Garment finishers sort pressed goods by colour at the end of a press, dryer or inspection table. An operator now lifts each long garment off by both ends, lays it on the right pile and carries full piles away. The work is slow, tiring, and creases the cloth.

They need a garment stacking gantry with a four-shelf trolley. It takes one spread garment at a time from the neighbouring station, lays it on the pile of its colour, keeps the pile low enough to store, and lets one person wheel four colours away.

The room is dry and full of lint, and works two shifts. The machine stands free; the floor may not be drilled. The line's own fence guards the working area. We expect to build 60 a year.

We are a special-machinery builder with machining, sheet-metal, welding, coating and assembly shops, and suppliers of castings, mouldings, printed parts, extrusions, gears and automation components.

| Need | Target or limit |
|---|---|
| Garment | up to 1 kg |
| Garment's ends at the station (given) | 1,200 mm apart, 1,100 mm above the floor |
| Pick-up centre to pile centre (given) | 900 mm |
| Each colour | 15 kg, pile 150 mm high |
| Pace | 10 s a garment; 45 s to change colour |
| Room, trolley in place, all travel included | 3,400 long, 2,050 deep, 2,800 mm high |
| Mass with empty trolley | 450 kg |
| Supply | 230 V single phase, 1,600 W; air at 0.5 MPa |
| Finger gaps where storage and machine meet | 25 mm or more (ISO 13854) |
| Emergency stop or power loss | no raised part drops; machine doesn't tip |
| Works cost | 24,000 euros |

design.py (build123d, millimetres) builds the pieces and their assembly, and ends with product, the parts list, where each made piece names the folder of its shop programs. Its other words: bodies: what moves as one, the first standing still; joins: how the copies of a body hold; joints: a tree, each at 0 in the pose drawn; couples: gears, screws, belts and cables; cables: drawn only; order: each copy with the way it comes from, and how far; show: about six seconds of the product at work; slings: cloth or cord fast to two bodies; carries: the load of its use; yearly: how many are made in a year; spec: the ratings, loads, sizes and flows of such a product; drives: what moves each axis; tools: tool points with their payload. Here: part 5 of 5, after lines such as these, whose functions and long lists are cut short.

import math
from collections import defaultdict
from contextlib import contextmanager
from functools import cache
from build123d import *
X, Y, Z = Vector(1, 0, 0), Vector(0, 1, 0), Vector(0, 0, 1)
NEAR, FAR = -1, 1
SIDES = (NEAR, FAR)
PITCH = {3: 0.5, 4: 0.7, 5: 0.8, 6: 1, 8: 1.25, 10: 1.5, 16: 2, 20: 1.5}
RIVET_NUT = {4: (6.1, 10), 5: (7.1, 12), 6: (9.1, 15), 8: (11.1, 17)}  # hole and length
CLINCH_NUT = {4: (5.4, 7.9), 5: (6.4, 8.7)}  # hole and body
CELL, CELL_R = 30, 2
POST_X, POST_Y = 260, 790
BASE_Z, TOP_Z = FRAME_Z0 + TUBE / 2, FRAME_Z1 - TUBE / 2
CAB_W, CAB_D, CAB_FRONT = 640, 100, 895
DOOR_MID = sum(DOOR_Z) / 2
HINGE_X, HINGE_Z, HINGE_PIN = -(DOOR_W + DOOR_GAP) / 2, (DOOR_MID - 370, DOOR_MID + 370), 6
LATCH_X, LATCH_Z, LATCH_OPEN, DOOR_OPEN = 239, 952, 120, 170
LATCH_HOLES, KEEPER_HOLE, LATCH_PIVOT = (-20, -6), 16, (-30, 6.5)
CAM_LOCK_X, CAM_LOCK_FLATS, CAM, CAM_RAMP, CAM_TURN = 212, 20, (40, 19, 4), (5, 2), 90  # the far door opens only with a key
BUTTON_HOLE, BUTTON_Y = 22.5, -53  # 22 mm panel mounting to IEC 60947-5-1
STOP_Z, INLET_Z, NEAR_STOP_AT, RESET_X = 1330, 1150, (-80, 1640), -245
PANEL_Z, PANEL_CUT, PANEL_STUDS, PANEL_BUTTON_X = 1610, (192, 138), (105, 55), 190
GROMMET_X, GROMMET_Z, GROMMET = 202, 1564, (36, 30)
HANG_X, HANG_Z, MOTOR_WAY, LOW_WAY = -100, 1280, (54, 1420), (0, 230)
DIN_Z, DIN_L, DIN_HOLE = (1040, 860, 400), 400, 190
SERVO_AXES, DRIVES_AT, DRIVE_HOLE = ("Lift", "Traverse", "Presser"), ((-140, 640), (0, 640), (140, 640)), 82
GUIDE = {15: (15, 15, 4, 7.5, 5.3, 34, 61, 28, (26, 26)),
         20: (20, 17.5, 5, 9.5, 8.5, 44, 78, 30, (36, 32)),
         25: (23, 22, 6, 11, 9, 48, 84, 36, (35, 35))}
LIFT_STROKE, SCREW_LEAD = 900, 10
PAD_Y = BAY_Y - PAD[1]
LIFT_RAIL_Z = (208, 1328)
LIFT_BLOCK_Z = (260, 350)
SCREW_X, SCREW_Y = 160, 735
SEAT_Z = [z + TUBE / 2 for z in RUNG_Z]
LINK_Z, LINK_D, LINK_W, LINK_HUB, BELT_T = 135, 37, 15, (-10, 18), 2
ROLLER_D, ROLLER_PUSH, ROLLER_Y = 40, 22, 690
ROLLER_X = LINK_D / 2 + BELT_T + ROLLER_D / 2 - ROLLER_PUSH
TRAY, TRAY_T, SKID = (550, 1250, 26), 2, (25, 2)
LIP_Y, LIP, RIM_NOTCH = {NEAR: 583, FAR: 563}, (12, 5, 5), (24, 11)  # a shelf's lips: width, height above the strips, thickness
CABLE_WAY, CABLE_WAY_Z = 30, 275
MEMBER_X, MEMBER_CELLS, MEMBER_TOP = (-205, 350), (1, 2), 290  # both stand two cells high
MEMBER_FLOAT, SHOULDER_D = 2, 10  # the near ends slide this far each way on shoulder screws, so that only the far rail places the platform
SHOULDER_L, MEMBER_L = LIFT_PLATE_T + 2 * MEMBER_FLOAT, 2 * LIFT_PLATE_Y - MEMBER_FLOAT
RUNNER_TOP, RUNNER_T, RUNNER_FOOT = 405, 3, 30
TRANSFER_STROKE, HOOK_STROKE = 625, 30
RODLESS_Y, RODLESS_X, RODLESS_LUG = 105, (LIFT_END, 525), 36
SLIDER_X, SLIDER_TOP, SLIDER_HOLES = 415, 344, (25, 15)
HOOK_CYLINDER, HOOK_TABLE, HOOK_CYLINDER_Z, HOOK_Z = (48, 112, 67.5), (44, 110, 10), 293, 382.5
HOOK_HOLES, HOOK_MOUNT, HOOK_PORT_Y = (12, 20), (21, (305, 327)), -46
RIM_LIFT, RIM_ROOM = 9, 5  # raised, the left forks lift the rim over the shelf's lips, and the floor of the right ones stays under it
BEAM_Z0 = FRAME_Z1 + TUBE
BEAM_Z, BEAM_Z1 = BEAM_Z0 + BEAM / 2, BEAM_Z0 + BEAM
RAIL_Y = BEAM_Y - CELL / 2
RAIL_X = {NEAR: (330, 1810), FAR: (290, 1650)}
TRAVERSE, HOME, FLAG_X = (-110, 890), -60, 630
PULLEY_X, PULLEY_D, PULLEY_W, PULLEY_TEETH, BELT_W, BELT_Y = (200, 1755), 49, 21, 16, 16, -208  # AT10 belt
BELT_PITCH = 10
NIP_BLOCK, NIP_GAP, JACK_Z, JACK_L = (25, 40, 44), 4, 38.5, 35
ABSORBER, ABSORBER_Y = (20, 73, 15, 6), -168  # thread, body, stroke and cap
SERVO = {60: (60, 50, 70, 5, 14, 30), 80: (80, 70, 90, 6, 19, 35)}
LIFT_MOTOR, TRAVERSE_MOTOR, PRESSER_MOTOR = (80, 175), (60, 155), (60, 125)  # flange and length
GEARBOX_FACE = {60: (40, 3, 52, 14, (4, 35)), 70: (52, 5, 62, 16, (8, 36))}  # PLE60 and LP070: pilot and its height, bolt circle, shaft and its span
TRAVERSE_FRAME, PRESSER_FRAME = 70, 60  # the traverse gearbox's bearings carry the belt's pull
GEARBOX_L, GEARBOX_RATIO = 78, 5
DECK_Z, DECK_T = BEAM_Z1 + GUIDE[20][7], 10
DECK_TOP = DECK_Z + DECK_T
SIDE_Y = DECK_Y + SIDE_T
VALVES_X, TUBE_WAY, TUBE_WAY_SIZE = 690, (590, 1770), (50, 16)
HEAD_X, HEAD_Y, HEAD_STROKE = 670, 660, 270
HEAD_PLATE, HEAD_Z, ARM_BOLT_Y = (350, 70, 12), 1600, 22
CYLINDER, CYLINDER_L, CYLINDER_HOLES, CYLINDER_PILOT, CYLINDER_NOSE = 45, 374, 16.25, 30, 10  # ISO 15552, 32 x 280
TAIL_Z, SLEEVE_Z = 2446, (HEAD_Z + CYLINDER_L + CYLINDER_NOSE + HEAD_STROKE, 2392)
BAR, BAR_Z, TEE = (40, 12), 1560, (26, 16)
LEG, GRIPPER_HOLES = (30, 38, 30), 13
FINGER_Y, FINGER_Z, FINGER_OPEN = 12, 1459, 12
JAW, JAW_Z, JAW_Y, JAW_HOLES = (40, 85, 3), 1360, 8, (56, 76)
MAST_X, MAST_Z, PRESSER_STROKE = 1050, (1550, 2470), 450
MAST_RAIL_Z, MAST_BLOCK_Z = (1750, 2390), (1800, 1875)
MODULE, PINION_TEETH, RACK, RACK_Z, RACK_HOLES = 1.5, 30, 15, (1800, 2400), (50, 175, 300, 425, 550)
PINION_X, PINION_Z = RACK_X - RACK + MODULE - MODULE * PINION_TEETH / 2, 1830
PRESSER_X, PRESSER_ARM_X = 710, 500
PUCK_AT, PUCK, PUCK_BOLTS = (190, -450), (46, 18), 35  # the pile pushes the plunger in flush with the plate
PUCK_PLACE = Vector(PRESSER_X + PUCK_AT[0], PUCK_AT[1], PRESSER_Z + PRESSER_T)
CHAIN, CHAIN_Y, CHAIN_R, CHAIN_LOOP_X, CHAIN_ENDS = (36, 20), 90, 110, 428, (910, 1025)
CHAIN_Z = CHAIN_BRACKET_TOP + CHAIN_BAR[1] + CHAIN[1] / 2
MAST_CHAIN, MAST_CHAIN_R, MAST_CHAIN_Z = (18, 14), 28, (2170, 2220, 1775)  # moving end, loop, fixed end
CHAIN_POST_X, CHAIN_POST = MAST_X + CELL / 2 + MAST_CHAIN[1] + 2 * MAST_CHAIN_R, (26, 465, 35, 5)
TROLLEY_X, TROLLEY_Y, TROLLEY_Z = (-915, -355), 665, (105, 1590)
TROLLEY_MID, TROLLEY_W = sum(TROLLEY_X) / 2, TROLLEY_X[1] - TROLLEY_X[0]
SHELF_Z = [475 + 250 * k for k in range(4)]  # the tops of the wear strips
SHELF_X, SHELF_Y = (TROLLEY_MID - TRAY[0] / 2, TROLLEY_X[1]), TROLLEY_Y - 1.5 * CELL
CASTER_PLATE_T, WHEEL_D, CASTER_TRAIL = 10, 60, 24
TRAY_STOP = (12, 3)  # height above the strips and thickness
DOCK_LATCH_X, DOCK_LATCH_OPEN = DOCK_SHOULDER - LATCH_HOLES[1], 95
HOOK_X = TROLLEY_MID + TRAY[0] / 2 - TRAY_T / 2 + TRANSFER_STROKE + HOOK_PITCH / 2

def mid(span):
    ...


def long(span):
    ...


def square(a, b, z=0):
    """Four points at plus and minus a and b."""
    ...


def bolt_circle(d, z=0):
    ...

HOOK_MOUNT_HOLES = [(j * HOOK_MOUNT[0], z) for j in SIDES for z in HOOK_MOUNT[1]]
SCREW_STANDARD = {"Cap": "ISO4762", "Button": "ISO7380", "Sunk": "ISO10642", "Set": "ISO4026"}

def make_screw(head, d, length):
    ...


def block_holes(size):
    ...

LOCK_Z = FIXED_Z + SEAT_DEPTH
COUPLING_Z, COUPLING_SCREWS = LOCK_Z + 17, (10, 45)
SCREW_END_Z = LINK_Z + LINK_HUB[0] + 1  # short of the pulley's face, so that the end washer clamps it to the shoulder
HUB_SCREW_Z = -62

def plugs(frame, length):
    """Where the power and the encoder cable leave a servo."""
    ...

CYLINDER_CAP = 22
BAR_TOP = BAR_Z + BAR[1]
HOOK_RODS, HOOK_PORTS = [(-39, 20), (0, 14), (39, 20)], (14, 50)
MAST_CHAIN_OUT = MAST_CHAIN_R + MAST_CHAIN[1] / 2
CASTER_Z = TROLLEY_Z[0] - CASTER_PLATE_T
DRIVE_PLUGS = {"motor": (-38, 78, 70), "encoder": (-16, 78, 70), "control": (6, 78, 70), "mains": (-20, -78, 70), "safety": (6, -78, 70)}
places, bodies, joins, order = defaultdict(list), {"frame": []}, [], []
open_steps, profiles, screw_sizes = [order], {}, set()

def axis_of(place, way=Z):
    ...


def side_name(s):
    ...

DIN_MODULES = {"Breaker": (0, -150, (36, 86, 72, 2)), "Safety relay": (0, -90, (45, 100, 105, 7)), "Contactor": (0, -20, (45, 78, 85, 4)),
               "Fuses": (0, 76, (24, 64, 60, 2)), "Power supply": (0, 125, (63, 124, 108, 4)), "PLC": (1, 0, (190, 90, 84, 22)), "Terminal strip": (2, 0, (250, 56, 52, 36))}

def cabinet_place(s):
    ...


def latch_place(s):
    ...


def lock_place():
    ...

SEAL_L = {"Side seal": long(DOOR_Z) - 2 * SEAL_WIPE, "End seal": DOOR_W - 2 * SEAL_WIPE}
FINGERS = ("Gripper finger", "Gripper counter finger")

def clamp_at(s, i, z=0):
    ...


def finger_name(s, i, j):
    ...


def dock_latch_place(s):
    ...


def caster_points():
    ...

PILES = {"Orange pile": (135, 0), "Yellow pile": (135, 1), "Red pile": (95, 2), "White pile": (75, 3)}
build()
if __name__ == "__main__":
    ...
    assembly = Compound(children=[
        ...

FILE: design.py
        *[place * make_screw("Button", 5, 20) for place in places["Button screw M5x20"]],  # Button screw M5x20
        *[place * make_screw("Button", 5, 40) for place in places["Button screw M5x40"]],  # Button screw M5x40
        *[place * make_screw("Button", 6, 12) for place in places["Button screw M6x12"]],  # Button screw M6x12
        *[place * make_screw("Button", 6, 16) for place in places["Button screw M6x16"]],  # Button screw M6x16
        *[place * make_screw("Button", 6, 25) for place in places["Button screw M6x25"]],  # Button screw M6x25
        *[place * make_screw("Button", 6, 30) for place in places["Button screw M6x30"]],  # Button screw M6x30
        *[place * make_screw("Button", 8, 20) for place in places["Button screw M8x20"]],  # Button screw M8x20
        *[place * make_screw("Button", 8, 30) for place in places["Button screw M8x30"]],  # Button screw M8x30
        *[place * make_screw("Cap", 4, 12) for place in places["Cap screw M4x12"]],  # Cap screw M4x12
        *[place * make_screw("Cap", 4, 16) for place in places["Cap screw M4x16"]],  # Cap screw M4x16
        *[place * make_screw("Cap", 4, 20) for place in places["Cap screw M4x20"]],  # Cap screw M4x20
        *[place * make_screw("Cap", 4, 30) for place in places["Cap screw M4x30"]],  # Cap screw M4x30
        *[place * make_screw("Cap", 5, 12) for place in places["Cap screw M5x12"]],  # Cap screw M5x12
        *[place * make_screw("Cap", 5, 16) for place in places["Cap screw M5x16"]],  # Cap screw M5x16
        *[place * make_screw("Cap", 5, 20) for place in places["Cap screw M5x20"]],  # Cap screw M5x20
        *[place * make_screw("Cap", 5, 30) for place in places["Cap screw M5x30"]],  # Cap screw M5x30
        *[place * make_screw("Cap", 5, 50) for place in places["Cap screw M5x50"]],  # Cap screw M5x50
        *[place * make_screw("Cap", 6, 10) for place in places["Cap screw M6x10"]],  # Cap screw M6x10
        *[place * make_screw("Cap", 6, 12) for place in places["Cap screw M6x12"]],  # Cap screw M6x12
        *[place * make_screw("Cap", 6, 16) for place in places["Cap screw M6x16"]],  # Cap screw M6x16
        *[place * make_screw("Cap", 6, 20) for place in places["Cap screw M6x20"]],  # Cap screw M6x20
        *[place * make_screw("Cap", 6, 25) for place in places["Cap screw M6x25"]],  # Cap screw M6x25
        *[place * make_screw("Cap", 6, 50) for place in places["Cap screw M6x50"]],  # Cap screw M6x50
        *[place * make_screw("Cap", 6, 65) for place in places["Cap screw M6x65"]],  # Cap screw M6x65
        *[place * make_screw("Cap", 6, 85) for place in places["Cap screw M6x85"]],  # Cap screw M6x85
        *[place * make_screw("Cap", 6, 100) for place in places["Cap screw M6x100"]],  # Cap screw M6x100
        *[place * make_screw("Cap", 8, 12) for place in places["Cap screw M8x12"]],  # Cap screw M8x12
        *[place * make_screw("Cap", 8, 25) for place in places["Cap screw M8x25"]],  # Cap screw M8x25
        *[place * make_screw("Cap", 8, 30) for place in places["Cap screw M8x30"]],  # Cap screw M8x30
        *[place * make_screw("Cap", 8, 45) for place in places["Cap screw M8x45"]],  # Cap screw M8x45
        *[place * make_screw("Set", 5, 6) for place in places["Set screw M5x6"]],  # Set screw M5x6
        *[place * make_screw("Set", 5, 8) for place in places["Set screw M5x8"]],  # Set screw M5x8
        *[place * make_screw("Sunk", 5, 14) for place in places["Sunk screw M5x14"]],  # Sunk screw M5x14
        *[place * make_screw("Sunk", 5, 16) for place in places["Sunk screw M5x16"]],  # Sunk screw M5x16
        *[place * make_screw("Sunk", 5, 20) for place in places["Sunk screw M5x20"]],  # Sunk screw M5x20
        *[place * make_screw("Sunk", 5, 35) for place in places["Sunk screw M5x35"]],  # Sunk screw M5x35
        *[place * make_screw("Sunk", 8, 25) for place in places["Sunk screw M8x25"]],  # Sunk screw M8x25
        *[place * make_screw("Sunk", 8, 35) for place in places["Sunk screw M8x35"]],  # Sunk screw M8x35
    ])


# ---------------------------------------------------------------- the pieces

S235, DC01, DX51D, SHAFT_STEEL = "mild steel S235", "steel DC01", "galvanised steel DX51D", "hardened shaft steel"
AL6061, AL6063, AL5052 = "aluminium 6061-T6", "aluminium 6063-T6", "aluminium 5052-H32"
WHITE, GREY, BLACK, ALUMINIUM, ZINC, STEEL = "#e9e9e6 paint", "dark grey paint", "black paint", "aluminium", "zinc steel", "steel"

MADE = {
    (S235, WHITE): ["Post", "Rung", "Base tube", "Top tube", "Base leg", "Bearer", "Foot plate", "Rail pad", "Strap", "Door stop"],
    (DC01, WHITE): ["Lower shell", "Louvre panel", "Near upper shell", "Far upper shell", "Cabinet cap", "Near back sheet", "Far back sheet", "Cabinet floor",
                    "Door", "Far door", "Hood", "Bellows head plate", "Bellows foot plate"],
    (DC01, BLACK): ["Bellows plate"],
    (DX51D, ZINC): ["Backplate", "Partition", "Air panel", "Chain trough", "Near partition"],
    (S235, ZINC): ["Bearing cap", "Motor pillar", "Cheek strap", "Hook", "Chain post", "Near lip", "Far lip"],
    (S235, "blackened steel"): ["Idler axle", "Idler spacer"],
    (S235, BLACK): ["Sensor stalk", "Caster plate"],
    (AL6063, ALUMINIUM): ["Sensor bridge", "Left member", "Right member", "Near beam", "Far beam", "Head arm", "Mast", "Presser arm", "Belt guard",
                          "Chain bar", "Trolley post", "End rail", "Long rail", "Cross rail", "Shelf rail", "Side guide", "Tray skid"],
    (AL6061, ALUMINIUM): ["Bearing block", "Motor plate", "Nut bracket", "Lift plate", "Hook bracket", "Hook plate", "Hook bar", "Drive housing", "Idler housing",
                          "Belt block", "Stop block", "Striker", "Deck", "Side plate", "Sensor arm", "Head plate", "Tool bar", "Clamp leg", "Jaw", "Gusset",
                          "Presser spacer", "Gear plate", "Guide plate", "Dock block", "Dock key", "Nip block"],
    (AL6061, GREY): ["End plate"],
    (AL5052, ALUMINIUM): ["Inner runner", "Outer runner", "Chain bracket", "Tray"],
    (AL5052, GREY): ["Presser plate"],
    (SHAFT_STEEL, "chrome"): ["Guide rod"],
    ("HDPE", "white plastic"): ["Inner strip", "Outer strip", "Shelf strip"],
    ("rubber NBR", "grey rubber"): ["Jaw pad"],
    (DC01, ZINC): ["Switch flag", "Pinion guard", "Tray stop", "Tray clip", "Belt cover"]}


def thread(d, start, way, length, male=False, pitch=None):
    return {"male": male, "d": d, "pitch": pitch or PITCH[d], "from": list(start), "to": list(Vector(start) + way * length)}


def tapped(d, points, way, length):
    return [thread(d, p, way, length) for p in points]


def bought(name, finish, material=None, grams=None, threads=None, **words):
    given = {"material": material, "grams": grams, "threads": threads}
    return {"bought": name, "finish": finish, **{key: value for key, value in given.items() if value}, **words}


def guide(size, span):
    return bought(f"profile linear guide HG{size}", STEEL, "bearing steel 100Cr6", round(long(span) * {15: 1.45, 20: 2.21, 25: 3.21}[size]))


def guide_block(size, grams):
    d = GUIDE[size][2]
    return bought(f"profile linear guide HG{size}", STEEL, "bearing steel 100Cr6", grams, tapped(d, block_holes(size), -Z, 2 * d - 2))


def gearbox_threads(frame):
    return tapped(5, bolt_circle(GEARBOX_FACE[frame][2]), -Z, 10) + tapped(5, bolt_circle(SERVO[60][2], -GEARBOX_L), Z, 12)


def barrel():
    return [thread(22, (0, 0, 0), -Z, 14, True, 1.5)]


def barrel_nut(length):
    return [thread(22, (0, 0, 0), Z, length, pitch=1.5)]


BALL_SCREW = "ball screw SFU2510 with machined ends"
GEARBOX, TRAVERSE_GEARBOX = "planetary gearbox PLE60 5:1", "planetary gearbox LP070 5:1, for 1,450 N of radial load"
RACK_SET = "rack and pinion set, module 1.5"
HEAD_CYLINDER = "air cylinder ISO 15552, 32 x 280, through rod with stroke setting and reed switches"
GRIPPER = "angular gripper: air cylinder 25 with geared fingers, 1.4 N m each at 0.5 MPa, and reed switch"
RODLESS = f"rodless air cylinder 25 x {TRANSFER_STROKE} with ball guide and reed switches"
GUIDED = f"guided air cylinder 32 x {HOOK_STROKE} with 20 mm rods, for 200 N of side load, and reed switches"
CAM_LOCK = "quarter-turn lock with detent, for an 8 mm square key"
PILE_SWITCH = "sprung plunger switch 24 V 15 mA, pad 46, stroke 18"
LIFT_SERVO, TRAVERSE_SERVO, PRESSER_SERVO = (f"AC servo motor 230 V {text}" for text in (
    "750 W 2.4 N m with brake and absolute encoder", "400 W 1.27 N m with 1.27 N m brake and encoder", "200 W 0.64 N m with 1.27 N m brake and absolute encoder"))
CASTER, HINGE, LATCH = "swivel caster 60 with brake, M10 stem", "die-cast butt hinge 45 x 42", "over-centre toggle latch 65"
STOP_BUTTON, MAIN_SWITCH = "emergency stop button 22 mm, 2 NC contacts 24 V", "main switch 22 mm, 2 poles 230 V 20 A"
RESET_BUTTON = "reset push button 22 mm, 1 NO contact 24 V"
BEACON, ROLLER = "LED beacon 24 V 2 W", "belt back idler 40 x 16 with ball bearing, on an M6 stud"
BLACK_PLASTIC, GREY_PLASTIC = "black plastic", "light grey plastic"

BOUGHT = {
    **{f"{head} screw M{d}x{length}": {"bought": f"{SCREW_STANDARD[head]} M{d}x{length}"} for head, d, length in sorted(screw_sizes)},
    **{f"Nut M{d}": {"bought": f"ISO4032 M{d}"} for d in (4, 5, 6, 16)},
    "Thin nut M12": {"bought": "ISO4035 M12x1.25"},
    "Thin nut M20": {"bought": "ISO4035 M20x1.5"},
    "Washer M8": {"bought": "ISO7089 M8"},
    "Shoulder screw": bought(f"ISO 7379 shoulder screw {SHOULDER_D} x {SHOULDER_L}, M8, grade 12.9", "blackened steel", "bolt steel 23MnB4", 24, [thread(8, (0, 0, 0), -Z, 13, True)]),
    "Shaft key": bought("DIN 6885 A parallel key 5 x 5 x 20", STEEL, "steel C45", 4),
    "End washer": bought("shaft end washer 5.5 x 22 x 3", ZINC, S235, 8),
    "Cheek spacer": bought("spacer sleeve 5.3 x 10 x 24", ZINC, S235, 11),
    **{f"Slot nut M{d}": bought(f"slot nut M{d} for slot 8", ZINC, S235, 7, [thread(d, (0, 0, -0.6), -Z, 6.4)]) for d in (4, 5, 6)},
    **{f"Rivet nut M{d}": bought(f"knurled flush rivet nut M{d}", ZINC, S235, threads=[thread(d, (0, 0, -length), Z, d + 2)]) for d, (_, length) in RIVET_NUT.items()},
    **{f"Clinch nut M{d}": {"bought": f"CLINCH M{d}"} for d in CLINCH_NUT},
    "Jack screw": {"bought": f"ISO4017 M5x{JACK_L}"},
    "Rod nut": {"bought": "ISO10511 M10x1.25"},
    "Earth stud": bought("flanged weld stud M4 x 8", STEEL, S235, threads=[thread(4, (0, 0, 1), Z, 7, True)]),
    "Cable holder": bought("self-adhesive cable ring 26", GREY_PLASTIC, "PA6", 6),
    "Thick washer M6": bought("DIN 7349 washer 6.4 x 17 x 3", ZINC, S235, 5),
    "Earth lug": bought("ring terminal M4 for the earth wire", "brass", "copper"),
    "Toothed washer M4": bought("DIN 6797 toothed lock washer 4.3", ZINC, "spring steel"),
    "Earth disc": bought("anti-static earthing boss 36", ZINC, S235, 60),
    "Corner bracket": bought("die-cast corner bracket 30 series", ALUMINIUM, "aluminium A380", 22),
    "End cap": bought("end cap 30 x 30", BLACK_PLASTIC, "PA6", 3),
    "Bridge cap": bought("end cap 30 x 60", BLACK_PLASTIC, "PA6", 6),
    "Beam cap": bought("end cap 60 x 60", BLACK_PLASTIC, "PA6", 12),
    "Tube plug": bought("ribbed tube plug 60 x 60", BLACK_PLASTIC, "HDPE", 14),
    "Bar plug": bought("ribbed tube plug 40 x 20", BLACK_PLASTIC, "HDPE", 4),
    "Arm cap": bought("push-on cap for 20 x 20 bar", BLACK_PLASTIC, "HDPE", 3),
    "Foot": bought("levelling foot M16, grade 8.8, yellow zinc", "brass", "bolt steel 23MnB4", 470, [thread(16, (0, 0, 34), Z, 86, True)]),
    "Lift rail": guide(25, LIFT_RAIL_Z), "Near rail": guide(20, RAIL_X[NEAR]), "Far rail": guide(20, RAIL_X[FAR]), "Mast rail": guide(15, MAST_RAIL_Z),
    "Lift guide block": guide_block(25, 510), "Traverse guide block": guide_block(20, 300), "Mast guide block": guide_block(15, 180),
    "Rail stop": bought("polyurethane end buffer 20 x 22", BLACK_PLASTIC, "TPE", 9),
    "Shock absorber": bought("hydraulic shock absorber M20 x 1.5, stroke 15, 50 J", "blackened steel", "steel C45", 150, [thread(20, (0, 0, 0), -Z, ABSORBER[1], True)]),
    "Dock buffer": bought("rubber buffer 20 x 15 with M6 stud", "black rubber", "rubber", 12, [thread(6, (0, 0, 0), -Z, 10, True)]),
    "Ball screw": bought(BALL_SCREW, STEEL, "bearing steel 100Cr6", 4400, [thread(17, (0, 0, LOCK_Z), Z, 15, True, 1), thread(5, (0, 0, SCREW_END_Z), Z, 14)]),
    "Ball nut": bought(BALL_SCREW, STEEL, "bearing steel 100Cr6", 560),
    "Lock nut": bought("locking shaft nut M17 x 1", "blackened steel", "steel C45", 35, [thread(17, (0, 0, 0), Z, 12, pitch=1)]),
    "Coupling": bought("jaw coupling 40 x 55, bores 14 and 19 with DIN 6885 keyways", ALUMINIUM, AL6061, 150,
                       [thread(5, (0, -20, z), Y, wall) for z, wall in zip(COUPLING_SCREWS, (10.7, 7.7))]),
    **{f"Floating bearing {ring} ring": {"bought": "BEARING 6203"} for ring in ("inner", "outer")},
    **{f"Idler bearing {ring} ring": {"bought": "BEARING 6001"} for ring in ("inner", "outer")},
    **{f"Thrust bearing {ring} ring": bought("angular contact ball bearing 7203", STEEL, "bearing steel 100Cr6", 32) for ring in ("inner", "outer")},
    "Link pulley": bought("timing pulley HTD 5M, 24 teeth, keyed", ALUMINIUM, AL6061, 60),
    "Drive pulley": bought("timing pulley AT10, 16 teeth, keyed", ALUMINIUM, AL6061, 95, [thread(5, (0, PULLEY_D / 2 - 2.6, 0), -Y, 11.5)]),
    "Idler pulley": bought("idler pulley AT10, 16 teeth", ALUMINIUM, AL6061, 70),
    "Link belt": bought("timing belt HTD 5M 15 x 3065", "black rubber", "rubber", 190),
    "Traverse belt": bought("timing belt AT10 16 x 3270, steel cords", "black rubber", "rubber", 330),
    "Belt plate": bought("belt clamp plate AT10", ALUMINIUM, AL6061, 60),
    "Belt roller stud": bought(ROLLER, STEEL, "bearing steel 100Cr6", 18, [thread(6, (0, 0, 0), Z, 16, True)]),
    "Belt roller": bought(ROLLER, ALUMINIUM, AL6061, 55),
    "Rack": bought(RACK_SET, "blackened steel", "steel C45", 930),
    "Pinion": bought(RACK_SET, "blackened steel", "steel C45", 240, [thread(5, (0, 17, -13), -Y, 7.7)]),
    "Lift servo": bought(LIFT_SERVO, BLACK, AL6061, 3600), "Lift servo shaft": bought(LIFT_SERVO, STEEL, "steel C45", 170),
    "Traverse servo": bought(TRAVERSE_SERVO, BLACK, AL6061, 1750), "Traverse servo shaft": bought(TRAVERSE_SERVO, STEEL, "steel C45", 85),
    "Presser servo": bought(PRESSER_SERVO, BLACK, AL6061, 1300), "Presser servo shaft": bought(PRESSER_SERVO, STEEL, "steel C45", 85),
    "Gearbox": bought(GEARBOX, ALUMINIUM, AL6061, 700, gearbox_threads(PRESSER_FRAME)), "Gearbox output": bought(GEARBOX, STEEL, "steel C45", 180),
    "Traverse gearbox": bought(TRAVERSE_GEARBOX, STEEL, "steel C45", 1650, gearbox_threads(TRAVERSE_FRAME)), "Traverse gearbox output": bought(TRAVERSE_GEARBOX, STEEL, "steel C45", 220),
    **{f"{name} input": bought(unit, STEEL, "steel C45", 110, [thread(5, (0, 14, HUB_SCREW_Z), -Y, 7)]) for name, unit in (("Gearbox", GEARBOX), ("Traverse gearbox", TRAVERSE_GEARBOX))},
    "Cylinder cap": bought(HEAD_CYLINDER, BLACK, "aluminium A380", 120),
    "Cylinder foot": bought(HEAD_CYLINDER, BLACK, "aluminium A380", 120, tapped(6, square(CYLINDER_HOLES, CYLINDER_HOLES), Z, 16)),
    "Cylinder barrel": bought(HEAD_CYLINDER, ALUMINIUM, AL6063, 720),
    "Cylinder rod": bought(HEAD_CYLINDER, "chrome", "steel C45", 860, [thread(10, (0, 0, BAR_TOP), -Z, 24, True, 1.25), thread(12, (0, 0, TAIL_Z), -Z, 280, True, 1.25)]),
    "Stroke sleeve": bought(HEAD_CYLINDER, BLACK, AL6061, 130, [thread(12, (0, 0, 0), Z, long(SLEEVE_Z), pitch=1.25)]),
    "Ball bushing": bought("flanged linear ball bushing LMK20", STEEL, "bearing steel 100Cr6", 150),
    "Gripper": bought(GRIPPER, ALUMINIUM, AL6061, 260, tapped(4, [(0, j * GRIPPER_HOLES, 0) for j in SIDES], -Z, 8)),
    "Gripper switch": bought(GRIPPER, "#b0101c plastic", "ABS", 2),
    **{name: bought(GRIPPER, STEEL, "steel C45", 58, tapped(3, [(0, JAW_Y - FINGER_Y, JAW_Z + z - FINGER_Z) for z in JAW_HOLES], -Y, 6.5)) for name in FINGERS},
    "Hose tee": bought("twin push-in branch tee M5", "white plastic", "acetal (POM)", 10, [thread(5, (0, 0, 0), -Z, 6, True)]),
    "Rodless cylinder": bought(RODLESS, ALUMINIUM, AL6063, 2900),
    "Rodless slider": bought(RODLESS, ALUMINIUM, AL6061, 520, tapped(5, square(*SLIDER_HOLES, SLIDER_TOP - MEMBER_TOP), -Z, 12)),
    "Hook cylinder": bought(GUIDED, ALUMINIUM, AL6061, 850, tapped(8, [(HOOK_CYLINDER[0] / 2, y, z - HOOK_CYLINDER_Z) for y, z in HOOK_MOUNT_HOLES], -X, 16)),
    "Hook cylinder table": bought(GUIDED, STEEL, "steel C45", 850, tapped(5, square(*HOOK_HOLES), -Z, HOOK_TABLE[2])),
    "Lift valves": bought("valve terminal, 1 x 5/3 exhaust centre with a pilot check on the lifting port, and 1 x 5/2, with throttles, 24 V 2 W", GREY_PLASTIC, AL6061, 380),
    "Carriage valves": bought("valve terminal, 2 x 5/3 exhaust centre with a pilot check on the lifting port, and 2 x 5/2, with regulator plate and throttles, 24 V 4 W", GREY_PLASTIC, AL6061, 600),
    "Air unit": bought("filter regulator G1/4 with monitored dump valve, open without current, 24 V 3 W", GREY_PLASTIC, "aluminium A380", 750),
    "Upper bellows": bought("pleated way cover, 19 folds of 33", "black fabric", "fabric", 1500),
    "Lower bellows": bought("pleated way cover, 36 folds of 15", "black fabric", "fabric", 800),
    "Traverse chain": bought("cable chain 36 x 20, R110", BLACK_PLASTIC, "TPE", 380),
    "Mast chain": bought("cable chain 18 x 14, R28", BLACK_PLASTIC, "TPE", 90),
    "Caster stem": bought(CASTER, ZINC, S235, 60, [thread(10, (0, 0, CASTER_Z), Z, 16, True)]),
    "Caster fork": bought(CASTER, ZINC, S235, 170), "Caster wheel": bought(CASTER, "dark grey plastic", "PA6", 60),
    "Jamb leaf": bought(HINGE, BLACK, "zinc", 30), "Door leaf": bought(HINGE, BLACK, "zinc", 25),
    "Door handle": bought("bow handle, 90 centres", BLACK_PLASTIC, "PA6", 35),
    **{f"Latch {part}": bought(LATCH, "stainless steel", "stainless steel 304", grams) for part, grams in (("base", 10), ("lever", 14))},
    "Latch keeper": bought("keeper for toggle latch", "stainless steel", "stainless steel 304", 6),
    "Dock keeper": bought("long keeper for toggle latch", "stainless steel", "stainless steel 304", 9),
    "Lock housing": bought(CAM_LOCK, "chrome", "zinc", 40, barrel()), "Lock spindle": bought(CAM_LOCK, "chrome", "zinc", 20), "Lock cam": bought(CAM_LOCK, ZINC, S235, 26),
    **{name: bought(f"self-adhesive foam wiper strip 10 x 8 x {length:.0f}", "black rubber", "foam") for name, length in SEAL_L.items()},
    "Filter mat": bought("self-adhesive filter foam 60 x 160 x 10", "dark grey fabric", "foam"),
    "DIN rail": bought("DIN rail TS 35 x 7.5", ZINC, DX51D, 130),
    "Breaker": bought("circuit breaker, 2 poles 230 V 16 A", GREY_PLASTIC, "PC V0", 240),
    "Safety relay": bought("safety relay 24 V 3 W with monitored reset, 2 instant contacts and 2 delayed by 0.3 s", "yellow plastic", "PC V0", 340),
    "Contactor": bought("contactor 18 A, coil 24 V 3 W", GREY_PLASTIC, "PC V0", 480),
    "Fuses": bought("two fuse terminals 24 V 4 A", GREY_PLASTIC, "PA6 V0", 40),
    "Power supply": bought("DIN rail power supply 230 V to 24 V 10 A", ALUMINIUM, AL5052, 1000),
    "PLC": bought("PLC 24 V 10 W, 36 inputs, 24 outputs, 3 pulse axes", GREY_PLASTIC, "PC V0", 850),
    "Terminal strip": bought("row of 36 DIN rail terminals", GREY_PLASTIC, "PA6 V0", 400),
    **{f"{axis} drive": bought(f"AC servo drive 230 V for {watts} W with quick stop and safe torque off", "dark grey plastic", AL6061, 1300) for axis, watts in (("Lift", 750), ("Traverse", 400), ("Presser", 200))},

    "Touch panel": bought("touch panel 7 inch 24 V 8 W", "dark grey plastic", "ABS", 600, [thread(4, p, -Z, 8, True) for p in square(*PANEL_STUDS)]),
    "Grommet": bought("snap-in cable grommet 36", BLACK_PLASTIC, "TPE", 3),
    "Stop button": bought(STOP_BUTTON, "red plastic", "PA6", 35, barrel()), "Stop contacts": bought(STOP_BUTTON, BLACK_PLASTIC, "PA6", 30, barrel_nut(14)),
    "Reset button": bought(RESET_BUTTON, "blue plastic", "PA6", 15, barrel()), "Reset contacts": bought(RESET_BUTTON, BLACK_PLASTIC, "PA6", 20, barrel_nut(14)),
    "Main switch": bought(MAIN_SWITCH, "red plastic", "PA6", 45, barrel()), "Switch contacts": bought(MAIN_SWITCH, BLACK_PLASTIC, "PA6", 70, barrel_nut(14)),
    "Air inlet": bought("bulkhead push-in fitting 8", "brass", "brass C360", 60, barrel()),
    "Mains gland": bought("cable gland M22 with strain relief", BLACK_PLASTIC, "PA6", 12, barrel()),
    "Inlet nut": bought("lock nut M22 x 1.5", "brass", "brass C360", 12, barrel_nut(6)),
    "Beacon base": bought(BEACON, GREY_PLASTIC, "ABS", 70, [thread(6, (0, 0, 0), -Z, 16, True)]), "Beacon lens": bought(BEACON, "#b0101c plastic", "PC", 20),
    "Proximity switch": bought("inductive proximity switch 24 V 10 mA, top sensing, 4 mm on steel", BLACK_PLASTIC, "ABS", 25),
    "Dock switch": bought("inductive proximity switch 24 V 10 mA, end sensing, 4 mm on any metal", BLACK_PLASTIC, "ABS", 25),
    "Photocell": bought("diffuse photoelectric sensor 24 V 20 mA", BLACK_PLASTIC, "ABS", 15),
    "Gap sensor": bought("laser distance sensor 24 V 30 mA, range 2 m, taught to the floor", BLACK_PLASTIC, "ABS", 20),
    "Pile sensor": bought(PILE_SWITCH, ALUMINIUM, AL6061, 80, tapped(4, [(i * PUCK_BOLTS, 0, 0) for i in SIDES], Z, 8)),
    "Pile plunger": bought(PILE_SWITCH, BLACK_PLASTIC, "ABS", 25),
    **{name: bought("pile of garments", f"{colour} fabric", "fabric", 2500, prop=True) for name, colour in zip(PILES, ("#f07838", "#e8bc48", "#c81432", "#e4ece8"))}}


# ---------------------------------------------------------------- motion

def slide(name, on, moves, point, axis, span, **words):
    return {"name": name, "type": "slide", "on": on, "moves": moves, "at": list(point), "axis": list(axis), "range": list(span), **words}


def hinge(name, on, point, axis, **words):
    return {"name": name, "type": "hinge", "on": on, "moves": name, "at": list(point), "axis": list(axis), **words}


def drive(joint, by, rated, peak, speed, **words):
    return {"joint": joint, "by": by, "rated": rated, "peak": peak, "speed": speed, **words}


CLAMPS = [(s, i) for s in SIDES for i in SIDES]
PINION_RATE = math.pi * MODULE * PINION_TEETH / 360
TRAY_TILT, LIP_TILT = (round(math.degrees(lift / (TRAY[0] - TRAY_T)), 2) for lift in (RIM_LIFT, LIP[1] - 0.5))

joints = [
    slide("lift", "frame", "lift", (POST_X, PAD_Y, mid(LIFT_BLOCK_Z)), Z, (0, LIFT_STROKE)),
    *(hinge(f"{side_name(s)} screw", "frame", (SCREW_X, s * SCREW_Y, LOCK_Z), Z) for s in SIDES),
    hinge("belt roller", "frame", (SCREW_X + ROLLER_X, ROLLER_Y, LINK_Z), Z),
    slide("transfer", "lift", "slider", (SLIDER_X, RODLESS_Y, SLIDER_TOP), X, (-TRANSFER_STROKE, 0)),
    slide("hook", "slider", "hook", (HOOK_X, 0, HOOK_Z), Z, (0, HOOK_STROKE)),
    slide("traverse", "frame", "carriage", (HEAD_X, -RAIL_Y, BEAM_Z1), X, TRAVERSE),
    *(hinge(name, "frame", (x, BELT_Y, BEAM_Z), Y) for name, x in (("drive pulley", PULLEY_X[0]), ("traverse rotor", PULLEY_X[0]), ("idler", PULLEY_X[1]))),
    slide("presser", "carriage", "presser", (MAST_X, CELL / 2, mid(MAST_BLOCK_Z)), Z, (-PRESSER_STROKE, 0)),
    slide("pile plunger", "presser", "pile plunger", PUCK_PLACE, Z, (0, PUCK[1]), holds_by="load"),
    *(hinge(name, "carriage", (PINION_X, 0, PINION_Z), Y) for name in ("pinion", "presser rotor")),
    *(slide(f"{side_name(s)} head", "carriage", f"{side_name(s)} head", (HEAD_X, s * HEAD_Y, HEAD_Z), Z, (-HEAD_STROKE, 0)) for s in SIDES),
    *(hinge(finger_name(s, i, j), f"{side_name(s)} head", clamp_at(s, i, FINGER_Z) + Y * j * FINGER_Y, X * j, range=[0, FINGER_OPEN])
      for s, i in CLAMPS for j in SIDES),
    # Each toggle latch stays shut past centre, by a link that isn't drawn
    hinge("near door latch", "near door", (latch_place(NEAR) * Pos(LATCH_PIVOT[0], 0, LATCH_PIVOT[1])).position, axis_of(latch_place(NEAR), -Y),
          range=[0, LATCH_OPEN], holds_by="hand"),
    hinge("far door latch", "far door", lock_place().position, -Y, range=[0, CAM_TURN], holds_by=["Lock housing-1", "Lock spindle-1"]),
    *(hinge(f"{side_name(s)} door", "frame", (cabinet_place(s) * Pos(HINGE_X, HINGE_PIN, DOOR_MID)).position, Z,
            range=[0, DOOR_OPEN], after={f"{side_name(s)} door latch": 90}, holds_by="hand") for s in SIDES),
    *(hinge(f"{side_name(s)} dock latch", "frame", (dock_latch_place(s) * Pos(LATCH_PIVOT[0], 0, LATCH_PIVOT[1])).position, axis_of(dock_latch_place(s), -Y),
            range=[0, DOCK_LATCH_OPEN], holds_by="hand") for s in SIDES),
    slide("trolley", "frame", "trolley", (TROLLEY_X[1], 0, BASE_Z), X, (-300, 0), comes_out=True, after={f"{side_name(s)} dock latch": 90 for s in SIDES}),
    *(hinge(f"caster {k}", "trolley", (*p, CASTER_Z), Z) for k, p in enumerate(caster_points(), 1)),
    *(hinge(f"wheel {k}", f"caster {k}", (x - CASTER_TRAIL, y, WHEEL_D / 2), Y) for k, (x, y) in enumerate(caster_points(), 1)),
    *({"name": f"tray {k}", "type": "turn-slide", "on": "trolley", "moves": f"tray {k}", "at": [SHELF_X[0], 0, z + TRAY_STOP[0]], "axis": list(X), "about": list(-Y),
       "range": {"slide": [0, 2 * TRANSFER_STROKE], "turn": [0, TRAY_TILT]}, "comes_out": True, "lifts_off": True, "holds_by": "hand",
       "after": {"lift": z - RUNNER_TOP, f"tray {k}.turn": LIP_TILT}} for k, z in enumerate(SHELF_Z, 1))]

couples = [
    {"follows": "far screw", "drive": "lift", "ratio": -360 / SCREW_LEAD, "between": ["Ball screw-2", "Ball nut-2"], "unit": True},
    {"follows": "near screw", "drive": "far screw", "between": ["Link pulley-1", "Link pulley-2"], "belt": "Link belt-1"},
    {"follows": "drive pulley", "drive": "traverse", "ratio": 360 / (BELT_PITCH * PULLEY_TEETH), "between": ["Drive pulley-1", "Belt block-1"], "belt": "Traverse belt-1"},
    {"follows": "idler", "drive": "drive pulley", "between": ["Idler pulley-1", "Drive pulley-1"], "belt": "Traverse belt-1"},
    {"follows": "traverse rotor", "drive": "drive pulley", "ratio": GEARBOX_RATIO, "between": ["Traverse gearbox input-1", "Traverse gearbox output-1"], "unit": True},
    {"follows": "pinion", "drive": "presser", "ratio": -1 / PINION_RATE, "between": ["Pinion-1", "Rack-1"], "unit": True},
    {"follows": "presser rotor", "drive": "pinion", "ratio": GEARBOX_RATIO, "between": ["Gearbox input-1", "Gearbox output-1"], "unit": True},
    *({"follows": finger_name(s, i, 1), "drive": finger_name(s, i, -1), "ratio": 1, "between": [f"{name}-{k + 1}" for name in FINGERS[::-1]]}
      for k, (s, i) in enumerate(CLAMPS))]

drives = [
    drive("lift", ["Lift servo-1", "Lift servo shaft-1"], 1300, 3900, 150, brake=True),
    drive("transfer", ["Rodless cylinder-1", "Rodless slider-1"], 245, 245, 250),
    drive("hook", ["Hook cylinder-1", "Hook cylinder table-1"], 400, 400, 100),
    drive("traverse", ["Traverse servo-1", "Traverse servo shaft-1"], 240, 720, 1000, brake=True),
    drive("presser", ["Presser servo-1", "Presser servo shaft-1"], 135, 405, 500, brake=True),
    *(drive(f"{side_name(s)} head", [f"Cylinder barrel-{k}", f"Cylinder rod-{k}"], 345, 345, 300) for k, s in enumerate(SIDES, 1)),
    *(drive(finger_name(s, i, -1), [f"Gripper-{k + 1}", f"Gripper finger-{k + 1}"], 2.8, 2.8, 120) for k, (s, i) in enumerate(CLAMPS))]  # both fingers: 245 N on a radius of 12, and 16 N at the pads

# ---------------------------------------------------------------- cables and air tubes

POWER, SIGNAL, ENCODER, EARTH, AIR = "black rubber", "grey rubber", "green rubber", "#9ac832 plastic", "white plastic"
WALL_Y, DUCT_Y = CAB_FRONT + BUTTON_Y, CAB_FRONT - 48
TROUGH_TURN = CHAIN_ENDS[0] + 60


def lead(d, finish, *route):
    """Straight runs with rounded corners; a body's name holds for the points after it."""
    points, body = [], "frame"
    for item in route:
        if isinstance(item, str):
            body = item
        else:
            points.append((body, Vector(item)))
    runs = [b - a for (_, a), (_, b) in zip(points, points[1:])]
    marks = [(*points[0], runs[0])]
    for k, (before, after) in enumerate(zip(runs, runs[1:]), 1):
        body, point = points[k]
        reach = min(5 * d, before.length / (1.1 if k == 1 else 2.1), after.length / (1.1 if k == len(runs) - 1 else 2.1))
        marks += [(body, point - before.normalized() * reach, before), (body, point + after.normalized() * reach, after)]
    marks.append((*points[-1], runs[-1]))
    return {"d": d, "finish": finish, "through": [[body, [round(v, 1) for v in p], [round(v, 3) for v in way.normalized()]] for body, p, way in marks]}


def spot(piece, point, k=1):
    return (places[piece][k - 1] * Pos(point)).position


def terminal(piece, across, side, k=1, depth=30):
    """A terminal on a module's top (1) or bottom (-1), and the corner clear of it."""
    point = spot(piece, (across, side * DIN_MODULES[piece][2][1] / 2, depth), k)
    return [point, point + Z * side * 36]


def socket(axis, name):
    point = spot(f"{axis} drive", DRIVE_PLUGS[name])
    return [point, point + Z * math.copysign(55 if name == "motor" else 36, DRIVE_PLUGS[name][1])]


def plug(axis, motor, name):
    """Where a lead enters a servo, and the corner before it."""
    point = spot(f"{axis} servo", plugs(*motor)[name == "encoder"])
    return [point - X * 50, point]


def bridge(a, b):
    """Between two terminals that look the same way, or at each other."""
    z = (a[1].Z + b[1].Z) / 2 if (a[1] - a[0]).dot(b[1] - b[0]) < 0 else max(a[1].Z, b[1].Z, key=lambda h: abs(h - a[0].Z))
    return [a[0], (a[0].X, a[0].Y, z), (b[0].X, b[0].Y, z), b[0]]


def duct(start, x, y, z):
    """From a terminal sideways to the panel's edge, and along it to the height z."""
    return [*start, (x, y, start[1].Z), (x, y, z)]


def round_panel(a, b, x):
    return [*duct(a, x, a[0].Y, b[1].Z), *b[::-1]]


def out_of_tower(start, i, across, up, y):
    """Up the duct, through the left or right grommet and along the top tube as far as y."""
    x, z = i * GROMMET_X + across, GROMMET_Z + up
    return [*duct(start, x, DUCT_Y + up, z), (x, y, z)]


def half_turn(centre, start, bulge, r):
    return [Vector(centre) + (start * math.cos(a) + bulge * math.sin(a)) * r / math.cos(math.radians(15)) for a in map(math.radians, range(15, 180, 30))]


def through_chain(route, y, out, z):
    """From under the far beam up into the trough, through the chain, and down onto the carriage."""
    x, lane, _ = route[-1]
    low, turn, end = CHAIN_Z - 2 * CHAIN_R, TROUGH_TURN + CHAIN_Y - y, CHAIN_ENDS[1] + out
    return [*route, (x, lane, low), (turn, lane, low), (turn, y, low), *half_turn((CHAIN_LOOP_X, y, low + CHAIN_R), -Z, -X, CHAIN_R),
            "carriage", (end, y, CHAIN_Z), (end, y, z)]


def to_valves(route, y, across):
    end = spot("Carriage valves", (across, 28, 24))
    return [*through_chain(route, y, 70, end.Z), (end.X, y, end.Z), end]


def hanging(s, d, finish, start):
    """A coiled lead that hangs behind the bellows and reaches the valves on the lift; its turns aren't drawn"""
    y, valves = s * SCREW_Y, spot("Lift valves", (s * 10, 28, 22))
    return lead(d, finish, *start, (HANG_X, s * DUCT_Y, HANG_Z), (HANG_X, y, HANG_Z), "lift", (HANG_X, y, CABLE_WAY_Z), (0, y, CABLE_WAY_Z),
                (0, valves.Y, CABLE_WAY_Z - 10), (valves.X - 110, valves.Y, CABLE_WAY_Z - 10), valves - X * 50, valves)


def to_hook(d, finish, across, lane, out, z):
    """A loop that rolls along with the slider."""
    port, end = spot("Lift valves", (across, 28, 36)), spot("Hook cylinder", (HOOK_CYLINDER[0] / 2 + out, HOOK_PORT_Y, z))
    x, y, low = -60 + 4 * lane, -95 + 3 * lane, MEMBER_TOP - 14
    return lead(d, finish, "lift", port, (x, port.Y, port.Z), (x, port.Y, low), (x, y, low), (x, y, end.Z), (x + 110, y, end.Z + 0.1),
                "slider", (end.X + 130, y, end.Z), end + X * 130, end)


def panel_wiring():
    inlet, switch = Vector(CAB_W / 2, WALL_Y, INLET_Z), spot("Switch contacts", (0, 0, 28)) - Z * 14
    breaker, lug = terminal("Breaker", 0, 1), spot("Earth lug", (0, 0, 1), 2) + Z * 4
    yield lead(9, POWER, (inlet.X + 250, WALL_Y, 4.5), (inlet.X + 75, WALL_Y, 4.5), inlet + X * 75, inlet - X * 75,
               (inlet.X - 75, switch.Y, switch.Z - 250), switch + Vector(8, 0, -120), switch + X * 8)
    yield lead(8, POWER, switch - X * 8, switch + Vector(-8, 0, -150), (breaker[0].X, switch.Y, switch.Z - 300), (breaker[0].X, switch.Y, breaker[1].Z + 15), breaker[1] + Z * 15, breaker[0])
    yield lead(3, EARTH, switch - Y * 9, switch + Vector(0, -9, -90), (-GROMMET_X - 18, switch.Y - 9, switch.Z - 90), (-GROMMET_X - 18, switch.Y - 9, lug.Z + 40), (lug.X, lug.Y + 2, lug.Z + 40), lug + Y * 2)
    yield lead(3, EARTH, lug + Vector(0, 2, -8), lug + Vector(0, 2, -34), *terminal("Terminal strip", 115, 1)[::-1])
    for d, finish, a, b in (
            (6, POWER, terminal("Breaker", 8, -1), terminal("Contactor", -10, -1)), (6, POWER, terminal("Contactor", 0, 1), terminal("Contactor", 0, 1, 2)),
            (5, POWER, terminal("Breaker", -8, -1, depth=48), terminal("Power supply", 20, -1, depth=48)),
            (4, SIGNAL, terminal("Power supply", -20, 1), terminal("Fuses", 0, 1)),
            (4, SIGNAL, terminal("Fuses", 6, -1), terminal("PLC", 70, 1)),
            (4, SIGNAL, terminal("Fuses", -6, -1, depth=40), terminal("Safety relay", 6, -1, depth=40)),
            (4, SIGNAL, terminal("Safety relay", 6, -1, depth=60), terminal("Contactor", 10, -1, depth=60)),
            (4, SIGNAL, terminal("Safety relay", -6, -1, depth=66), terminal("Contactor", -10, -1, 2, 66)),
            (4, SIGNAL, terminal("Safety relay", 0, -1, depth=16), terminal("PLC", -60, 1, depth=16)),
            *((5, POWER, terminal("Terminal strip", across, 1), socket(axis, "mains")) for axis, across in zip(SERVO_AXES, (-90, 20, 80))),
            *((5, SIGNAL, terminal("PLC", across, -1), socket(axis, "control")) for axis, across in zip(SERVO_AXES, (-80, 30, 80)))):
        yield lead(d, finish, *bridge(a, b))
    yield lead(6, POWER, *round_panel(terminal("Contactor", 10, -1, 2, 16), terminal("Terminal strip", 100, 1, depth=16), -GROMMET_X - 10))
    yield lead(6, SIGNAL, *round_panel(terminal("PLC", -88, -1, depth=16), terminal("Terminal strip", -115, 1, depth=16), GROMMET_X))
    for n, (piece, k) in enumerate((("Stop contacts", 2), ("Stop contacts", 3), ("Stop contacts", 4), ("Reset contacts", 1))):
        contacts, relay = spot(piece, (0, 0, 28), k) - Z * 14, terminal("Safety relay", 6 * n - 18, 1, depth=80)
        yield lead(4, SIGNAL, contacts, (contacts.X, contacts.Y, HANG_Z - 8 * n - 8), (relay[0].X, relay[0].Y, HANG_Z - 8 * n - 8), relay[0])
    for n, axis in enumerate(SERVO_AXES):
        yield lead(5, SIGNAL, *round_panel(terminal("Safety relay", -18, -1, depth=56 + 8 * n), socket(axis, "safety"), GROMMET_X + 18))
    screen = spot("Touch panel", (0, (PANEL_CUT[1] - 1) / 2, -26))
    yield lead(5, SIGNAL, screen, (screen.X, screen.Y, DIN_Z[1] + 100), *terminal("PLC", 0, 1, depth=55)[::-1])


def earth_wiring():
    frame, shell, door = (spot("Earth stud", (0, 0, 1.5), k) for k in (1, 2, 3))
    start = terminal("Terminal strip", 100, -1)
    yield lead(3, EARTH, *start, (start[0].X, DUCT_Y, start[1].Z), (frame.X, DUCT_Y, start[1].Z), frame + Vector(0, 8, 40), frame + Vector(0, 1, 4))
    start = terminal("Terminal strip", 88, -1)
    yield lead(3, EARTH, *start, (start[0].X, DUCT_Y + 30, shell.Z), shell + Vector(4, -1, 0))
    yield lead(3, EARTH, shell + Vector(0, -1, 4), shell + Vector(0, -35, 50), shell + Vector(50, -50, 130), "far door", door + Vector(20, -45, 70), door + Vector(0, -8, 40), door + Vector(0, -1, 4))


def servo_wiring():
    for name, d, finish, n in (("motor", 8, POWER, -1), ("encoder", 6, ENCODER, 1)):
        end = plug("Lift", LIFT_MOTOR, name)
        x, y, z = MOTOR_WAY[0] - 6 * n, DUCT_Y + 20 + 5 * n, MOTOR_WAY[1] + 2
        yield lead(d, finish, *duct(socket("Lift", name), GROMMET_X + 6 * n, y, z), (x, y, z), (x, SCREW_Y, z), (x, SCREW_Y, end[1].Z), end[1])
        end = plug("Traverse", TRAVERSE_MOTOR, name)
        route = out_of_tower(socket("Traverse", name), 1, -5, 5 * n, end[0].Y)
        yield lead(d, finish, *route, (end[0].X, end[0].Y, route[-1][2]), *end)
        end, z, out = plug("Presser", PRESSER_MOTOR, name), PINION_Z + 52, 45 + 5 * n
        route = through_chain(out_of_tower(socket("Presser", name), 1, 5, 5 * n, 170 - 5 * n), CHAIN_Y + 7 - 4 * n, out, z)
        yield lead(d, finish, *route, (CHAIN_ENDS[1] + out, end[0].Y, z), (end[0].X, end[0].Y, z), *end)


def sensor_wiring():
    def field(k, y, start=None):
        return out_of_tower(start or terminal("PLC", 10 + 7 * k, 1, depth=44), -1, 4.5 * (k % 4) - 7, 4.5 * (k // 4) - 8, y)

    for k in range(3):
        end = spot("Proximity switch", (-10, 0, 3.5 + 4.5 * k), 3 + k)
        route = field(k, end.Y)
        yield lead(4, SIGNAL, *route, (route[-1][0], end.Y, BEAM_Z0), (end.X - 20, end.Y, BEAM_Z0), end - X * 20, end)
    for k, cell, side in ((3, "Gap sensor", 1), (4, "Photocell", -1)):
        end = spot(cell, (0, 0, 14)) + X * 10 * side
        route = field(k, end.Y)
        yield lead(4, SIGNAL, *route, (route[-1][0], end.Y, end.Z), end)
    end = spot("Beacon base", (0, 24, 14))
    route = field(5, end.Y + 40)
    yield lead(4, SIGNAL, *route, (route[-1][0], end.Y + 40, end.Z), end + Y * 40, end)
    end, route = spot("Air unit", (23, 70, 34)), field(6, -DUCT_Y, terminal("Safety relay", 12, 1, depth=44))
    yield lead(4, SIGNAL, *route, (route[-1][0], -DUCT_Y, end.Z + 50), end + Z * 50, end)
    end, route = spot("Stop contacts", (0, 0, 42)), field(7, -DUCT_Y, terminal("Safety relay", 18, 1, depth=44))
    yield lead(4, SIGNAL, *route, (end.X - 90, -DUCT_Y, route[-1][2]), (end.X - 90, -DUCT_Y, end.Z), end - X * 40, end)
    route = out_of_tower(terminal("PLC", 80, 1, depth=52), -1, 0, 4, 155)
    yield lead(6, SIGNAL, *to_valves([*route, (GROMMET_X, *route[-1][1:])], CHAIN_Y - 3, 20))
    low, high = spot("Proximity switch", (-10, 0, 8)), spot("Proximity switch", (22, 0, 8), 2)
    x, under, behind, way, above = GROMMET_X + 10, low.Z - 7, POST_Y + 5, MOTOR_WAY[0], MOTOR_WAY[1] - 9
    yield lead(4, SIGNAL, *duct(terminal("PLC", -40, 1, depth=44), x, DUCT_Y, above), (way, DUCT_Y, above), (way, behind, above), (x, behind, above),
               (x, high.Y, above), (high.X, high.Y, above), high)
    dock, over = spot("Dock switch", (-10, 0, 8)), SEAT_Z[0] + 8
    lane = dock.Y - 22
    for i, start in ((1, [low, (low.X, low.Y, under), (x + 13, low.Y + 4, under), (LOW_WAY[0] + 4, low.Y + 4, under), (LOW_WAY[0] + 4, SCREW_Y, under + 14)]),
                     (-1, [dock, (dock.X, lane, dock.Z), (dock.X, lane, over), (-x, lane, over), (-x, lane, dock.Z), (-x, SCREW_Y, dock.Z), (-x, SCREW_Y, LOW_WAY[1])])):
        end, way = terminal("Terminal strip", -115 * i, -1), LOW_WAY[0] + 4 * i
        yield lead(4, SIGNAL, *start, (way, SCREW_Y, LOW_WAY[1]), (way, end[0].Y, LOW_WAY[1]), (end[0].X, end[0].Y, LOW_WAY[1]), end[0])
    yield hanging(FAR, 6, SIGNAL, duct(terminal("PLC", 90, 1), -GROMMET_X + 14, DUCT_Y, HANG_Z))
    port, end = spot("Lift valves", (14, -28, 36)), spot("Rodless cylinder", (RODLESS_X[1] - 30, -26.5, 8))
    yield lead(4, SIGNAL, "lift", port, port + X * 70, (end.X, port.Y + 30, MEMBER_TOP - 15), (end.X, 20, MEMBER_TOP - 15), (end.X, 20, end.Z), end)
    yield to_hook(4, SIGNAL, -18, -3, 0, mid(HOOK_PORTS))


def air_lines():
    inlet, unit = Vector(CAB_W / 2, -WALL_Y, INLET_Z), lambda i, depth: spot("Air unit", (42 * i, 0, depth))
    yield lead(8, AIR, inlet + X * 24, (-100, inlet.Y, inlet.Z), (-100, inlet.Y, unit(-1, 20).Z + 70), unit(-1, 20) - X * 58, unit(-1, 20))
    port = unit(1, 45)
    yield lead(8, AIR, port, *to_valves([(GROMMET_X, port.Y, port.Z), (GROMMET_X, -DUCT_Y, port.Z + 110), (GROMMET_X, -DUCT_Y, GROMMET_Z), (GROMMET_X, 140, GROMMET_Z)], CHAIN_Y - 11, 30))
    port = unit(1, 20)
    yield hanging(NEAR, 8, AIR, [port, port + X * 70, (port.X + 70, -DUCT_Y - 16, port.Z + 110), (port.X + 70, -DUCT_Y - 16, HANG_Z)])
    for j in SIDES:
        port, end = spot("Lift valves", (8 * j - 3, -28, 20)), spot("Rodless cylinder", (RODLESS_X[1] + 10, -18 * j, 12))
        low, x = MEMBER_TOP - 30, end.X + 45 - 6 * j
        yield lead(6, AIR, "lift", port, port + X * 50, (port.X + 110, port.Y, low), (x, port.Y, low), (x, end.Y, low), (x, end.Y, end.Z), end)
        yield to_hook(4, AIR, 8 * j - 3, j, 8, HOOK_PORTS[j > 0])


def carriage_lines():
    valves = lambda x, s, z=20: spot("Carriage valves", (x, 28 * s, z))
    loop = Vector(CHAIN_POST_X - MAST_CHAIN_OUT, -4, MAST_CHAIN_Z[1])
    moving, fixed = loop.X - MAST_CHAIN_R, loop.X + MAST_CHAIN_R
    stud, low, end = spot("Pile sensor", (0, 0, PUCK[1] + 8)), DECK_TOP + 5, valves(26, -1)
    yield lead(4, SIGNAL, "presser", stud, stud + Z * 14, (stud.X, -30, stud.Z + 14), (moving, -30, stud.Z + 14), (moving + 4, loop.Y, stud.Z + 70),
               "carriage", *half_turn(loop, -X, Z, MAST_CHAIN_R), (fixed, loop.Y, low), (fixed, -48, low), (end.X, -48, end.Z), end)
    for k, s in enumerate(SIDES, 1):
        head, y = f"{side_name(s)} head", s * HEAD_Y

        def out(port, across):
            start, slot = valves(port, s, 15), Vector(TUBE_WAY[0] + across, s * SIDE_Y, TUBE_WAY[1])
            return ["carriage", start, start + Y * s * 90, slot - Y * s * 90, slot + Y * s * 50]

        for piece, port, across in (("Cylinder foot", -8, 6), ("Cylinder cap", 0, 13)):
            end = spot(piece, (0, CYLINDER / 2 + 12, CYLINDER_CAP / 2), k)
            yield lead(6, AIR, *out(port, across), (end.X, end.Y - s * 100, HEAD_Z + 100), *([(end.X, end.Y - s * 25, HEAD_Z + 150)] * (end.Z > DECK_Z)), end - Y * s * 25 * (1 + (end.Z < DECK_Z)), end)
        reed = spot("Cylinder barrel", (18 * s, 0, 110), k)
        yield lead(4, SIGNAL, *out(-32, -19), (reed.X - 60, reed.Y - s * 60, reed.Z), reed - X * 40, reed)
        cell, route = spot("Photocell", (-10 * s, 0, 9), 1 + k), out(8, 19)[:-1]
        slot = Vector(TUBE_WAY[0] + 19, s * (SIDE_Y + 16), TUBE_WAY[1])
        yield lead(4, SIGNAL, *route, slot, (slot.X, slot.Y, cell.Z + 35), (cell.X, slot.Y, cell.Z + 35), (cell.X, slot.Y + s * 60, cell.Z), cell)
        tee = spot("Hose tee", (0, 0, TEE[1] / 2), k)
        yield lead(12, AIR, *out(-24, -8), (HEAD_X - 110, y - s * 110, HEAD_Z + 50), (HEAD_X - 50, y + s * 45, HEAD_Z + 70), head,
                   (HEAD_X - 10, y + s * 85, BAR_Z - 70), (HEAD_X + 75, y + s * 75, BAR_Z - 130), tee - Z * 60, tee - Z * TEE[1] / 2)
        for n, i in enumerate(SIDES):
            end = spot("Gripper", (0, 0, -32), 2 * k - 1 + n) + Y * s * LEG[1] / 2
            yield lead(10, AIR, head, tee + X * i * TEE[0] / 2, (end.X - i * 45, tee.Y, tee.Z), (end.X - i * 10, tee.Y - s * 15, end.Z), end + Y * s * 30, end)


# Supply rails
# 230 V 16 A: gland, main switch, breaker, two contactors in series, terminals; 1.5 mm2 to each servo drive.
#   The earth core has its own stud on the backplate; from the terminals it reaches the drives and a stud each on the frame, the far cabinet and its door.
#   Lift drive, 5 A rated and 15 A peak: 8 mm lead to the lift motor and its 24 V brake, 6 mm lead to its encoder.
#   Traverse drive, 2.8 A and 8.4 A: 8 mm motor and brake lead and 6 mm encoder lead along the top tube.
#   Presser drive, 1.6 A and 4.8 A: 8 mm motor and brake lead and 6 mm encoder lead through the chain.
# 24 V 10 A from the power supply, which hangs on the breaker, through two 4 A fuses: PLC 0.4 A, touch panel 0.35 A, safety relay and contactors 0.4 A,
#   three brakes 1.1 A, valves 0.4 A, beacon 0.1 A, sensors 0.2 A.
#   PLC inputs: three traverse, two lift and one dock switch. The valve terminals take the reed switches
#   (a 4 mm lead for each cylinder; the clamps' lie in the spiral wrap),
#   and reach the PLC by 6 mm cables through the chain and the hanging coil.
#   The lift runs only while the dock switch sees the trolley and the gap sensor sees the floor. The presser stops on its plunger or its torque limit.
# Stop circuit, which needs no PLC: the four buttons in series, on two channels, and the reset button are wired to the safety relay.
#   Its instant contacts cut the dump valve's own lead and, by a 5 mm lead to each drive, call the quick stop, which is set to 5.5 m/s2 on the traverse and takes 0.18 s.
#   Its delayed contacts follow at 0.3 s: by the same leads they cut safe torque off and the 24 V of the brakes, and they drop both contactors.
#   With the air dumped no cylinder pushes down or sideways: the heads and the hook hang on their pilot checks, and a hand can lift them.
#   The air trapped under their pistons can still push them up, and must be let out before service.
# Air at 0.5 MPa: inlet, filter regulator, 8 mm tubes to both valve terminals, 6 and 4 mm tubes to the cylinders, spiral-wrapped pairs to the clamps.
cables = [*panel_wiring(), *earth_wiring(), *servo_wiring(), *sensor_wiring(), *air_lines(), *carriage_lines()]

TOP_SHELF = SHELF_Z[-1] - RUNNER_TOP
OVER_TRAY = TROLLEY_MID + 2 * TRANSFER_STROKE - PRESSER_X


def heads(down):
    return {f"{side_name(s)} head": -down for s in SIDES}


def jaws(angle):
    return {finger_name(s, i, -1): angle for s, i in CLAMPS}


show = [({"lift": TOP_SHELF, "traverse": TRAVERSE[1], **jaws(FINGER_OPEN)}, 1.5),
        ({"transfer": -TRANSFER_STROKE, **heads(HEAD_STROKE)}, 0.7),
        ({"hook": HOOK_STROKE, "tray 4.turn": TRAY_TILT, **jaws(0)}, 0.2),
        ({"transfer": 0, "tray 4.slide": TRANSFER_STROKE, **heads(0)}, 0.8),
        ({"hook": 0, "tray 4.turn": 0}, 0.1),
        ({"transfer": -TRANSFER_STROKE}, 0.6),
        ({"hook": HOOK_STROKE}, 0.1),
        ({"transfer": 0, "tray 4.slide": 2 * TRANSFER_STROKE, "traverse": OVER_TRAY}, 0.9),
        (heads(25), 0.2),
        ({"presser": -195, **jaws(FINGER_OPEN)}, 0.5),
        ({"presser": 0, **heads(0)}, 0.5)]

product = {
    "name": "Garment stacking gantry with a four-shelf trolley",
    "yearly": 60,
    "pieces": {**{name: {"folder": name.replace("Bellows foot", "Bellows head").lower().replace(" ", "_"), "material": material, "finish": finish}
                  for (material, finish), names in MADE.items() for name in names}, **BOUGHT},
    "bodies": bodies,
    "joins": joins,
    "joints": joints,
    "couples": couples,
    "drives": drives,
    "tools": [{"on": f"Gripper-{k + 1}", "at": list(clamp_at(s, i, JAW_Z)), "payload_kg": 1} for k, (s, i) in enumerate(CLAMPS)]
             + [{"on": "Inner strip-1", "at": [TROLLEY_MID + 2 * TRANSFER_STROKE, 0, RUNNER_TOP], "payload_kg": 20}],
    "slings": [*([f"{part} bellows-{k}", "frame", "lift"] for part in ("Upper", "Lower") for k in (1, 2)),
               ["Traverse chain-1", "frame", "carriage"], ["Mast chain-1", "carriage", "presser"]],
    "cables": cables,
    "order": order,
    "show": [{"move": move, "seconds": seconds} for move, seconds in show],
    "carries": [{"on": [f"Tray-{k}"], "newtons": 150} for k in range(1, 5)],
    "spec": {"grams": 375000,
             "volts": 230, "watts": 1600}}
